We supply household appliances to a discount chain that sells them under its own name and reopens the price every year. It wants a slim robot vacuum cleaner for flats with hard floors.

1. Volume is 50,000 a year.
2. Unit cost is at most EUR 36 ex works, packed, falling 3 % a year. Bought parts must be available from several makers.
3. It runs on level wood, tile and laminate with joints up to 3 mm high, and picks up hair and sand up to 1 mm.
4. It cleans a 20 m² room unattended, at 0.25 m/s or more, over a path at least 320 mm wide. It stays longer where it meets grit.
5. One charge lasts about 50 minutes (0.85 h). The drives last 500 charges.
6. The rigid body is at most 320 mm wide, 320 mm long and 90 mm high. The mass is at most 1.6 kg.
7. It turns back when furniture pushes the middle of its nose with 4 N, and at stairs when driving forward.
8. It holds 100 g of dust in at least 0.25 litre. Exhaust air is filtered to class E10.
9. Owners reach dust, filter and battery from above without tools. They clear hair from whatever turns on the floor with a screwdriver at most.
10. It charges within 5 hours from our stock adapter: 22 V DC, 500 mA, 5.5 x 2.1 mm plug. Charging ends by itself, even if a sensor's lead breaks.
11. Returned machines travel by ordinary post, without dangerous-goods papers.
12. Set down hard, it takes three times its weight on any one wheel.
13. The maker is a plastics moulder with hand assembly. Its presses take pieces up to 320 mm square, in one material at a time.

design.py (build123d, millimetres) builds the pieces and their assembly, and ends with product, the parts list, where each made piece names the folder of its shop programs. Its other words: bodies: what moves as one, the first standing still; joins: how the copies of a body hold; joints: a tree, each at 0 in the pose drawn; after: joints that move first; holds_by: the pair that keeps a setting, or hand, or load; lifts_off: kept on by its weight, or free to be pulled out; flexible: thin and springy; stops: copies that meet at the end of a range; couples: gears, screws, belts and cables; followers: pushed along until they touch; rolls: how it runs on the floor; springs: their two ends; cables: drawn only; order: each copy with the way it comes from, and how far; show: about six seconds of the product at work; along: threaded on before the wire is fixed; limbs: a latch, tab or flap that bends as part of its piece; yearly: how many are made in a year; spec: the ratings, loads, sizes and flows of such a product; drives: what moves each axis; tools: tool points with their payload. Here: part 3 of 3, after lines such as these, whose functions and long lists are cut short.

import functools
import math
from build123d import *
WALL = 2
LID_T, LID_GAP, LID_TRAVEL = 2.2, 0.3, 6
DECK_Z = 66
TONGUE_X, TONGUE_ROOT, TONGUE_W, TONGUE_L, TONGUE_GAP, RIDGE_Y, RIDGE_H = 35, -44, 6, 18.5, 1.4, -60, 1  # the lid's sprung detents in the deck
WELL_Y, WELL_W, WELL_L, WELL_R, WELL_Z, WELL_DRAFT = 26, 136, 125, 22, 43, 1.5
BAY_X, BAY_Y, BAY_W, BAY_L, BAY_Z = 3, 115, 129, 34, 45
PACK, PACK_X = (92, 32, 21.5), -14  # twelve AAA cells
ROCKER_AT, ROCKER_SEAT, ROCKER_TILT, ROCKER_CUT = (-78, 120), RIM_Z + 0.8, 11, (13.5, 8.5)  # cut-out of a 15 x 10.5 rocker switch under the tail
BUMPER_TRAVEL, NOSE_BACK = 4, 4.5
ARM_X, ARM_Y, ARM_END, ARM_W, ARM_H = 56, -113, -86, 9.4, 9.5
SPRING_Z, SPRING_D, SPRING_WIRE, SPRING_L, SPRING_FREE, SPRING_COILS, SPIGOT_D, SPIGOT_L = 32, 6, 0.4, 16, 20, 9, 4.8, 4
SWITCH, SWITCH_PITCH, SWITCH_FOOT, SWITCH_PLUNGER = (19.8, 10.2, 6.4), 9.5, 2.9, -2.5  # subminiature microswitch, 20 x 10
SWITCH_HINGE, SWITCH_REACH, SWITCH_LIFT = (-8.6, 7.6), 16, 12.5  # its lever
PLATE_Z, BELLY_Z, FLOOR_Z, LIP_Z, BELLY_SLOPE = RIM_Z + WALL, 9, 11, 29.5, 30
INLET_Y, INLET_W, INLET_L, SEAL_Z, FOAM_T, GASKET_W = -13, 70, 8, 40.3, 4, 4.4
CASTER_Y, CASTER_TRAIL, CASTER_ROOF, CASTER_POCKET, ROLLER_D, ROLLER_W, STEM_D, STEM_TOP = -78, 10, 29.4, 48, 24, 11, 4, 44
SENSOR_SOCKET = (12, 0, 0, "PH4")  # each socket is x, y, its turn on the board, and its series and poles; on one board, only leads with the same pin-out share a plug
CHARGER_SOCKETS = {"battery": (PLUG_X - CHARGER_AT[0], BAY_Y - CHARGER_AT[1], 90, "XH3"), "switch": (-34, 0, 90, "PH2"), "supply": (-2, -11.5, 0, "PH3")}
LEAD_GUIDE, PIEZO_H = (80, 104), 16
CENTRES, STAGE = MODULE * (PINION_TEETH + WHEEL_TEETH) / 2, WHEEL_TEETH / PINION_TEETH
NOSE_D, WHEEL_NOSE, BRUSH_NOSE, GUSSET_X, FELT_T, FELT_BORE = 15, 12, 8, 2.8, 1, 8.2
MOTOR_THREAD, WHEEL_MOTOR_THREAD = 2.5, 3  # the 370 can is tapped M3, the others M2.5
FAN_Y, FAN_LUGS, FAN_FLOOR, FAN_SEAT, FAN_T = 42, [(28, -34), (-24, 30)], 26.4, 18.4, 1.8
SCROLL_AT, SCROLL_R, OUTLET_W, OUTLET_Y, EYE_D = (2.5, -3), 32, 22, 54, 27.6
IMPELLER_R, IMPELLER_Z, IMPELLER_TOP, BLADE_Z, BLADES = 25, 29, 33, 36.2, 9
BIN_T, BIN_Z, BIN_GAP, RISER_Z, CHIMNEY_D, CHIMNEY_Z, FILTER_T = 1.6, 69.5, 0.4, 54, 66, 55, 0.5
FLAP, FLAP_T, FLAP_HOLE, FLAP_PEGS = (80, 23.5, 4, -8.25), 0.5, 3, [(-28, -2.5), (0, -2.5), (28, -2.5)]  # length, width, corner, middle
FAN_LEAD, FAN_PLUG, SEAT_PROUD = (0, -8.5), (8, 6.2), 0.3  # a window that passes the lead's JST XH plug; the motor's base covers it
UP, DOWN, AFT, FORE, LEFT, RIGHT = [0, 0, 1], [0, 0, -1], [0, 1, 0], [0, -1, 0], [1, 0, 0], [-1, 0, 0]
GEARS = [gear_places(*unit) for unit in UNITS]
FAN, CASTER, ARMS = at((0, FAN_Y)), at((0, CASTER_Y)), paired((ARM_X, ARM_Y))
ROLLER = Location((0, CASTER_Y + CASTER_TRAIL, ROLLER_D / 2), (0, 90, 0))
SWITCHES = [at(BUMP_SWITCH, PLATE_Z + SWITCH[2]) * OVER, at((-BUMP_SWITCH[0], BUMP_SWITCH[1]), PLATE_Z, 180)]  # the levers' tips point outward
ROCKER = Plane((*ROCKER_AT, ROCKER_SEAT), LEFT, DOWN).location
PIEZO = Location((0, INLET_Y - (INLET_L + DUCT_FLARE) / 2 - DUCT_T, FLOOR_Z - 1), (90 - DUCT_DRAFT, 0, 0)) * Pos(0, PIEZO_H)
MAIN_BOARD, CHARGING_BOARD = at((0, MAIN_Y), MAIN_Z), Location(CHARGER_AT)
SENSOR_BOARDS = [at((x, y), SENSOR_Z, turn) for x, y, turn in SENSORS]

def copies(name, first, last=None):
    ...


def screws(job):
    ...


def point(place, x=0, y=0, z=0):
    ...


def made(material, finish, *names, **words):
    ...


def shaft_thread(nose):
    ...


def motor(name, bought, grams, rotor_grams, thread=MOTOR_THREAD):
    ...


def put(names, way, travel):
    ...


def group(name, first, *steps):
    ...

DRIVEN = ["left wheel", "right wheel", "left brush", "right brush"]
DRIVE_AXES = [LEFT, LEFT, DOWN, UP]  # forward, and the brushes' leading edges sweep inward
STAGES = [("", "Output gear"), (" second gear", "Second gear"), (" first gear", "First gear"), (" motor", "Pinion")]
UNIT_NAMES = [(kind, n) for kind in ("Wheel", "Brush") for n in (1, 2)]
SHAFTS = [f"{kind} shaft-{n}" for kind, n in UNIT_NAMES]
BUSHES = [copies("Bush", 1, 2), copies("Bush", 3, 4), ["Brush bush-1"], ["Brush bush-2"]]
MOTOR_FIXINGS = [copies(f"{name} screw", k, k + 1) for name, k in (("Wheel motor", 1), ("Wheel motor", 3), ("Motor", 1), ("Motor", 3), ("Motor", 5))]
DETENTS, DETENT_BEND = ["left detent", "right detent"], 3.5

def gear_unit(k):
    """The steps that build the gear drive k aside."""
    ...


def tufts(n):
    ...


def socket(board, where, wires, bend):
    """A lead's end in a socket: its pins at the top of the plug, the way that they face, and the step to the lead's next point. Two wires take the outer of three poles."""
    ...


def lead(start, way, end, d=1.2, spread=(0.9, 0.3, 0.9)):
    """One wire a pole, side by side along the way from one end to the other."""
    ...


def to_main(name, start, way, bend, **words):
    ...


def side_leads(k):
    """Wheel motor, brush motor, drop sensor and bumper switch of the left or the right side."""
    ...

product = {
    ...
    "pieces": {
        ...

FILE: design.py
        **made("acetal (POM)", "white plastic", "Output gear", "First gear", "Bumper sleeve"),
        **made("acetal (POM)", "black plastic", "Caster fork"),
        **made("TPE", "black rubber", "Filter frame"),  # 90 Shore A
        **made("rubber", "#484848 rubber", "Bumper strip"),
        **made("rubber", "black rubber", "Tyre", "Inlet lip", "Flap"),
        **made("foam", "black foam", "Inlet gasket", "Fan gasket"),  # soft open-cell polyurethane, 3 kPa as squeezed: 3 N under the lid
        **made("foam", "grey foam", "Striker pad", "Wheel pad"),  # firm closed-cell EVA, 60 kPa at a quarter's squeeze
        **made("felt", "white felt", "Felt washer"),
        **made("fabric", "white fabric", "Filter"),
        **made("cold-heading steel C10C", "zinc steel", "Caster stem"),
        **made("cold-heading steel C10C", "zinc steel", "Wheel shaft", threads=shaft_thread(WHEEL_NOSE)),
        **made("cold-heading steel C10C", "zinc steel", "Brush shaft", threads=shaft_thread(BRUSH_NOSE)),
        **made("stainless steel 304", "stainless steel", "Bumper spring"),
        **made("FR4", "green plastic", "Main board", "Charging board", "Drop sensor board"),
        "Tuft": {"bought": "tuft of nylon 6 brush filaments, 0.2 x 75, with a fused root and head, set at 15 degrees", "material": "PA6", "finish": "#303030 plastic", "grams": 0.4, "flexible": True},
        **motor("Wheel motor", "brushed DC motor, 370 size, 12 V 7000 rpm, 3.5 mNm, 0.27 A (1.5 A stalled), with knurled shaft, suppressor and 2-pole socket", 32, 18,
                WHEEL_MOTOR_THREAD),
        **motor("Brush motor", "brushed DC motor, 500 size, 12 V 7000 rpm, 1.2 mNm, 0.12 A (0.5 A stalled), with knurled shaft and suppressor", 28, 17),
        **motor("Fan motor", "brushless DC motor with driver, 14.4 V 9 W 14000 rpm, 4 mNm", 18, 12),
        "Battery": {"bought": "NiMH battery pack 14.4 V 0.9 Ah, 12 AAA cells, with thermistor and fuse", "material": "steel", "finish": "#2f7d3b plastic", "grams": 160},
        "Dirt sensor": {"bought": "piezo disc sensor 15 mm", "material": "brass", "finish": "brass", "grams": 0.5},
        "Bumper switch": {"bought": "lever microswitch 19.8 x 6.4, 0.3 N, 30 V 1 A, solder tags", "material": "pbt", "finish": "black plastic", "grams": 1.6},
        "Bumper switch lever": {"bought": "lever microswitch 19.8 x 6.4, 0.3 N, 30 V 1 A, solder tags", "material": "stainless steel 301", "finish": "stainless steel", "grams": 0.15},
        "Power switch": {"bought": "rectangular rocker switch 15 x 10.5, cut-out 13.5 x 8.5, 1-pole, 3 A", "material": "pa66", "finish": "black plastic", "grams": 1.4},
        "Power switch rocker": {"bought": "rectangular rocker switch 15 x 10.5, cut-out 13.5 x 8.5, 1-pole, 3 A", "material": "pa66", "finish": "black plastic", "grams": 0.5},
        "Bush": {"bought": "sintered bronze bush 6 x 10 x 6", "material": "sintered bronze SINT-A50, oil-soaked", "finish": "bronze", "grams": 2},
        "Brush bush": {"bought": "sintered bronze bush 6 x 10 x 10", "material": "sintered bronze SINT-A50, oil-soaked", "finish": "bronze", "grams": 3.3},
        "Thrust washer": {"bought": "ptfe washer M4, 4.3 x 9 x 0.8", "material": "ptfe", "finish": "white plastic", "grams": 0.09},
        "Fine filter": {"bought": "pleated air filter pack, class E10, 66 x 7", "material": "polyester fleece", "finish": "white felt", "grams": 2.5},
        "Gear pin": {"bought": "ISO2338 2x16"},
        "Roller pin": {"bought": "axle pin 3 x 16, knurled at one end", "material": "steel", "finish": "steel", "grams": 0.9},
        "Stem clip": {"bought": "grip ring for a 4 mm caster stem, open snap ring of 0.4 spring wire", "material": "spring steel", "finish": "steel", "grams": 0.011, "flexible": True},
        "Impeller clip": {"bought": "DIN6799 2.3"},
        "Bin magnet": {"bought": "MAGNET 6x3"},
        "Roller magnet": {"bought": "MAGNET 6x4"},
        "Screw": {"bought": "TAPPING 2.9x9.5"},
        "Switch screw": {"bought": "TAPPING 2.2x13"},
        # The machine screws are ordered with a nylon locking patch
        "Motor screw": {"bought": "ISO7045 M2.5x4"},
        "Wheel motor screw": {"bought": "ISO7045 M3x4"},
        "Hub screw": {"bought": "ISO7045 M3x8"},
    },
    "bodies": {
        "frame": ["Chassis-1"],
        "lid": ["Lid-1"],
        "bumper": ["Bumper-1", "Bumper strip-1", *copies("Striker pad", 1, 2), *copies("Bumper sleeve", 1, 2), *screws("bumper")],
        **{DRIVEN[n - 1]: [f"Output gear-{n}", f"Wheel shaft-{n}", f"Wheel hub-{n}", f"Tyre-{n}", f"Hub screw-{n}"] for n in (1, 2)},
        **{DRIVEN[n + 1]: [f"Output gear-{n + 2}", f"Brush shaft-{n}", f"Brush hub-{n}", f"Brush cap-{n}", *tufts(n), f"Hub screw-{n + 2}"] for n in (1, 2)},
        **{name + stage: [f"{gear}-{k + 1}"] for k, name in enumerate(DRIVEN) for stage, gear in STAGES[1:3]},
        **{f"{name} motor": [f"Pinion-{k + 1}", "{} motor rotor-{}".format(*UNIT_NAMES[k])] for k, name in enumerate(DRIVEN)},
        "fan": ["Fan motor rotor-1", "Impeller-1", "Impeller shroud-1", "Impeller clip-1"],
        "caster": ["Caster fork-1", "Caster stem-1", "Stem clip-1", "Thrust washer-1", "Roller pin-1"],
        "caster roller": ["Caster roller-1", "Roller magnet-1"],
        "left switch": ["Bumper switch lever-1"],
        "right switch": ["Bumper switch lever-2"],
        "rocker": ["Power switch rocker-1"],
    },
    "joins": [
        *[[name, "Bumper-1", "glue"] for name in ["Bumper strip-1", *copies("Striker pad", 1, 2)]],
        *[[f"Wheel pad-{n}", f"Wheel cover-{n}", "glue"] for n in (1, 2)],
        *[[f"Output gear-{k + 1}", shaft, "press"] for k, shaft in enumerate(SHAFTS)],
        *[[name, f"Brush hub-{n}", "weld"] for n in (1, 2) for name in [*tufts(n), f"Brush cap-{n}"]],  # ultrasonic, as are the fan's welds
        *[[name, "{} gear case-{}".format(*UNIT_NAMES[k]), "press"] for k in range(4) for name in [*BUSHES[k], *copies("Gear pin", 2 * k + 1, 2 * k + 2)]],
        *[[f"Pinion-{k + 1}", "{} motor rotor-{}".format(*UNIT_NAMES[k]), "press"] for k in range(4)],
        *[[f"Tyre-{n}", f"Wheel hub-{n}", "press"] for n in (1, 2)],  # stretched over the rim's bead
        ["Caster stem-1", "Caster fork-1", "press"], ["Roller pin-1", "Caster fork-1", "press"], ["Stem clip-1", "Caster stem-1", "snap"],
        ["Roller magnet-1", "Caster roller-1", "glue"],
        ["Impeller-1", "Fan motor rotor-1", "press"], ["Impeller clip-1", "Fan motor rotor-1", "snap"],
        ["Impeller shroud-1", "Impeller-1", "weld"], ["Fan cover-1", "Fan housing-1", "weld"],
        ["Inlet gasket-1", "Bin-1", "glue"], ["Fan gasket-1", "Fan cover-1", "glue"], ["Dirt sensor-1", "Chassis-1", "glue"],
        *[[name, "Chassis-1", "glue"] for name in copies("Sensor window", 1, 3)],
        ["Bin lid-1", "Bin-1", "snap"], ["Flap-1", "Bin-1", "press"], ["Bin magnet-1", "Bin-1", "glue"],
        ["Filter-1", "Filter frame-1", "glue"], ["Fine filter-1", "Filter frame-1", "glue"], ["Filter frame-1", "Bin-1", "press"], ["Power switch-1", "Chassis-1", "snap"],
        ["Bin-1", "Shell-1", "rests"], ["Battery-1", "Shell-1", "rests"],  # each under ribs of the lid
    ],
    "joints": [
        *[{"name": name + stage, "type": "hinge", "on": "frame", "moves": name + stage, "at": point(place), "axis": axis}
          for name, axis, places in zip(DRIVEN, DRIVE_AXES, GEARS) for (stage, _), place in zip(STAGES, places)],
        {"name": "fan", "type": "hinge", "on": "frame", "moves": "fan", "at": [0, FAN_Y, IMPELLER_Z], "axis": UP},
        {"name": "caster", "type": "hinge", "on": "frame", "moves": "caster", "at": [0, CASTER_Y, CASTER_ROOF], "axis": UP},
        {"name": "caster roller", "type": "hinge", "on": "caster", "moves": "caster roller", "at": point(ROLLER), "axis": LEFT},
        {"name": "bumper", "type": "slide", "on": "frame", "moves": "bumper", "at": [0, ARM_Y, PLATE_Z], "axis": AFT, "range": [0, BUMPER_TRAVEL]},
        # The lid's own ribs cam the detents down as it is pushed, and its hooks let it lift off only at the end of the travel
        {"name": "lid", "type": "slide", "on": "frame", "moves": "lid", "at": [0, WELL_Y, DECK_Z], "axis": AFT, "range": [0, LID_TRAVEL],
         "holds_by": ["Lid-1", "Shell-1"], "after": dict.fromkeys(DETENTS, DETENT_BEND), "lifts_off": True},
        *[{"name": name, "type": "hinge", "on": "frame", "moves": name, "at": point(place, *SWITCH_HINGE, SWITCH[2] / 2), "axis": axis, "range": [0, 10.5]}
          for name, place, axis in zip(("left switch", "right switch"), SWITCHES, (UP, DOWN))],
        {"name": "rocker", "type": "hinge", "on": "frame", "moves": "rocker", "at": point(ROCKER, z=0.75), "axis": FORE, "range": [0, 2 * ROCKER_TILT],
         "holds_by": ["Power switch rocker-1", "Power switch-1"]},
    ],
    "stops": [
        *[{"joint": "bumper", "at": end, "between": ["Bumper sleeve-1", "Chassis-1"]} for end in (0, BUMPER_TRAVEL)],
        *[{"joint": "lid", "at": end, "between": ["Lid-1", "Shell-1"]} for end in (0, LID_TRAVEL)],
    ],
    "couples": [{"follows": name + fast, "drive": name + slow, "ratio": -STAGE, "between": [f"{small}-{k + 1}", f"{large}-{k + 1}"]}
                for k, name in enumerate(DRIVEN) for (slow, large), (fast, small) in zip(STAGES, STAGES[1:])],
    "followers": [{"joint": name, "between": [f"Bumper switch lever-{n}", f"Striker pad-{n}"], "toward": -1} for n, name in ((1, "left switch"), (2, "right switch"))],

    "springs": [{"copy": f"Bumper spring-{k + 1}", "from": ["bumper", [x, ARM_END, SPRING_Z]], "to": ["frame", [x, ARM_END + SPRING_L, SPRING_Z]]} for k, (x, _) in enumerate(ARMS)],
    "limbs": [{"name": "flap", "of": "Flap-1", "box": [[-41, -21, -0.5], [41, -6.5, 1.5]], "at": [0, -6.5, RISER_Z + FLAP_T / 2], "axis": RIGHT, "range": [0, 40]},
              *[{"name": name, "of": "Shell-1", "at": [x, TONGUE_ROOT, DECK_Z - WALL / 2], "axis": LEFT, "range": [0, DETENT_BEND],
                 "box": [[x - TONGUE_W / 2 - 0.5, TONGUE_ROOT - TONGUE_L - 0.5, DECK_Z - WALL - 0.5], [x + TONGUE_W / 2 + 0.5, TONGUE_ROOT, DECK_Z + RIDGE_H + 0.5]]}
                for name, x in zip(DETENTS, (TONGUE_X, -TONGUE_X))]],
    "drives": [
        *[{"joint": DRIVEN[n - 1], "by": [f"Wheel motor-{n}", f"Wheel motor rotor-{n}"], "rated": 0.085, "peak": 0.26, "speed": 688} for n in (1, 2)],
        *[{"joint": DRIVEN[n + 1], "by": [f"Brush motor-{n}", f"Brush motor rotor-{n}"], "rated": 0.04, "peak": 0.15, "speed": 750} for n in (1, 2)],
        {"joint": "fan", "by": ["Fan motor-1", "Fan motor rotor-1"], "rated": 0.004, "peak": 0.008, "speed": 84000},
    ],
    "tools": [{"on": "Bin-1", "at": [0, WELL_Y, RISER_Z], "payload_kg": 0.1}],
    "rolls": {"along": FORE, "wheels": [["left wheel", "Tyre-1"], ["right wheel", "Tyre-2"], ["caster roller", "Caster roller-1"]]},
    # Rails: 14.4 V, 1 A mean and 2 A fused, from the NiMH pack through the charging board and the power switch to the main board, whose low-voltage cut-off
    #   lets go when the pack is down to 12.1 V; 5 V, 35 mA mean, from a 78M05 behind that switch; 22 V, 250 mA, from an adapter at the barrel socket, which also locks the motors out.
    # Wheel motors: a DRV8870 bridge each, limited to 0.5 A, two wires with a plug at each end. Brush motors (0.5 A stalled) and fan (0.6 A): an AO3400A each, two wires.
    #   The two brush drives and their sockets are alike; the right one's red wire is soldered to the motor's minus tag, so the brushes counter-rotate.
    # Each kind of lead has a JST plug of its own: supply PH 3, wheels PH 2, brushes ZH 2 (1 A), fan XH 2, drop sensors PH 4, bumper switches and dirt sensor ZH 3, battery XH 3.
    # Drop sensors: four wires each, for supply, emitter pulse and an analogue input. Bumper switches and dirt sensor: two wires each.
    # The bin's Hall switch, and the sensor that counts the caster roller's turns and so tells when the tyres slip, are on the main board.
    # There are no brakes or wheel encoders; the power switch cuts all drives.
    "cables": [
        *lead(([[PACK_X + PACK[0] / 2, BAY_Y + y, BAY_Z + 14] for y in (-2, 0, 2)], LEFT, (8, -2, 1)), [(52, 106, 61), (62, 114, 61), (55, 125, 59), (45, 122, 55)],  # a loop of slack
              socket(CHARGING_BOARD, CHARGER_SOCKETS["battery"], 3, (-1, 0, 9)), spread=(0, 0, 1.3)),
        *lead(([point(ROCKER, x, 0, -16.3) for x in (5, 0)], FORE, (4, -5, -2)), [(-58, 115, 37), (-22, 120, 37)], socket(CHARGING_BOARD, CHARGER_SOCKETS["switch"], 2, (-4.6, 0, 4.2))),
        *to_main("supply", socket(CHARGING_BOARD, CHARGER_SOCKETS["supply"], 3, (1, -4.4, 4.2)),
                 [(38, 101, 38), (58, 101, 33), (*LEAD_GUIDE, 30.3), (100, 97, 31), (116, 83, 30), (120, 60, 28.5), (120, 25, 28.5), (116, 9, 31), (104, 5, 32), (80, -4, 34), (66, -32, 37),
                  (58, -42, 46)], (7, 0, 6.4), spread=(0.3, 0, 1.3)),
        *side_leads(0), *side_leads(1),
        *to_main("fan", ([point(FAN, FAN_LEAD[0] + x, FAN_LEAD[1], FAN_SEAT) for x in (-0.7, 0.7)], DOWN, (-4.4, -2.6, -4.9)),
                 [(-15, 23, 13.8), (-30, 17, 15), (-48, 11, 21), (-58, -10, 28), (-64, -32, 37), (-58, -42, 46)], (-7, 0, 6.4)),
        *to_main("front drop", socket(SENSOR_BOARDS[0], SENSOR_SOCKET, 4, (0, 6, 5.5)), [], (0, -7, 6.4), d=1),
        *to_main("dirt", ([point(PIEZO, 0, 0, 0.45), point(PIEZO, 6.3, 0, 0.2)], FORE, (-2, -8, 1)), [(-18, -42, 29), (-31, -62, 30.5), (-32, -84, 31), (-25, -100, 35), (-17, -101, 44)], (0, -7, 6.4), d=1, spread=(1.2, 0, 0)),
    ],
    "order": [
        {"put": ["Chassis-1"]},
        group("roller", "Caster roller-1", put("Roller magnet-1", LEFT, 10)),
        group("caster", "Caster fork-1", put("Caster stem-1", DOWN, 42), put("@roller", DOWN, 20), put("Roller pin-1", LEFT, 20),
              put("Thrust washer-1", UP, 22), put("Stem clip-1", UP, 5)),
        put("@caster", DOWN, 42),
        put("Inlet lip-1", DOWN, 10), put("Inlet frame-1", DOWN, 20), put(screws("frame"), DOWN, 25),
        put(copies("Sensor window", 1, 3), UP, 35), put(copies("Drop sensor board", 1, 3), UP, 25), put(screws("sensor"), UP, 30),
        *[put([f"Bumper switch-{n}", f"Bumper switch lever-{n}"], UP, 30) for n in (1, 2)], put(copies("Switch screw", 1, 2), UP, 40),
        put(copies("Bumper spring", 1, 2), FORE, 45), put("Dirt sensor-1", FORE, 6),
        put("Charging board-1", UP, 30), put(screws("charger"), UP, 35), put(["Power switch-1", "Power switch rocker-1"], DOWN, 22),
        group("fan", "Fan housing-1", put(["Fan motor-1", "Fan motor rotor-1"], UP, 25), put(MOTOR_FIXINGS[4], DOWN, 10),
              group("impeller", "Impeller-1", put("Impeller shroud-1", UP, 6)), put("@impeller", UP, 15),
              {"put": ["Impeller clip-1"], "path": [[-5, 0, 0], [0, 0, 15]]}, put("Fan cover-1", UP, 10), put("Fan gasket-1", UP, 15)),
        put("@fan", UP, 45), put(screws("fan"), UP, 40),
        gear_unit(2), put("@left brush drive", UP, 45), gear_unit(3), put("@right brush drive", UP, 45), put(screws("brush drive"), UP, 35),
        put("Main board-1", UP, 35), put(screws("main"), UP, 40),
        gear_unit(0), put("@left wheel drive", DOWN, 55), gear_unit(1), put("@right wheel drive", DOWN, 55),
        *[step for n in (1, 2) for step in (group(f"wheel cover {n}", f"Wheel cover-{n}", put(f"Wheel pad-{n}", UP, 6)), put(f"@wheel cover {n}", DOWN, 18))],
        put(screws("wheel cover"), DOWN, 25),
        put("Shell-1", UP, 45), put(screws("tower"), DOWN, 66),
        group("bumper", "Bumper-1", put("Bumper strip-1", FORE, 10), put(copies("Striker pad", 1, 2), AFT, 30)), put("@bumper", FORE, 75),
        put(copies("Bumper sleeve", 1, 2), DOWN, 30), put(screws("bumper"), DOWN, 35),
        put("Battery-1", UP, 35),
        group("bin", "Bin-1", put(["Bin magnet-1", "Inlet gasket-1"], DOWN, 6), put("Flap-1", UP, 20),
              group("filter", "Filter frame-1", put("Fine filter-1", UP, 10), put("Filter-1", UP, 5)), put("@filter", UP, 22), put("Bin lid-1", UP, 15)),
        put("@bin", UP, 40),
        {"put": ["Lid-1"], "path": [[0, LID_TRAVEL, 0], [0, 0, 30]]},
        *[step for n, name in ((1, "left brush"), (2, "right brush"))
          for step in (group(name, f"Brush hub-{n}", put(tufts(n), DOWN, 8), put(f"Brush cap-{n}", DOWN, 20)), put(f"@{name}", DOWN, 25))],
        put(copies("Hub screw", 3, 4), DOWN, 25),
    ],
    "show": [
        {"move": {"rocker": 2 * ROCKER_TILT}, "seconds": 0.3},
        {"move": {"roll": 450, "left brush": 1125, "right brush": 1125, "fan": 6300, "flap": 40}, "seconds": 1.5, "steady": True},
        {"move": {"roll": 460, "bumper": BUMPER_TRAVEL, "left brush": 1350, "right brush": 1350, "fan": 7560}, "seconds": 0.3, "steady": True},
        {"move": {"roll": 300, "bumper": 0, "caster": 180, "left brush": 2100, "right brush": 2100, "fan": 11760}, "seconds": 1, "steady": True},
        {"move": {"roll": 0, "left brush": 3000, "right brush": 3000, "fan": 16800}, "seconds": 1.2, "steady": True},
        {"move": {"roll": 450, "caster": 360, "left brush": 4275, "right brush": 4275, "fan": 23940}, "seconds": 1.7, "steady": True},
    ],
    "spec": {
        "size": [364, 300, 78],
        "grams": 1350,
        "volts": 14.4, "watts": 14, "run_hours": 0.85,
        "flows": [{"of": "air", "bar": 0.007, "in": [0, INLET_Y, FLOOR_Z + 2], "out": [SCROLL_AT[0] + SCROLL_R - OUTLET_W / 2, FAN_Y + OUTLET_Y - 2, BLADE_Z - 3], "open": {"flap": 40}}],
    },
}
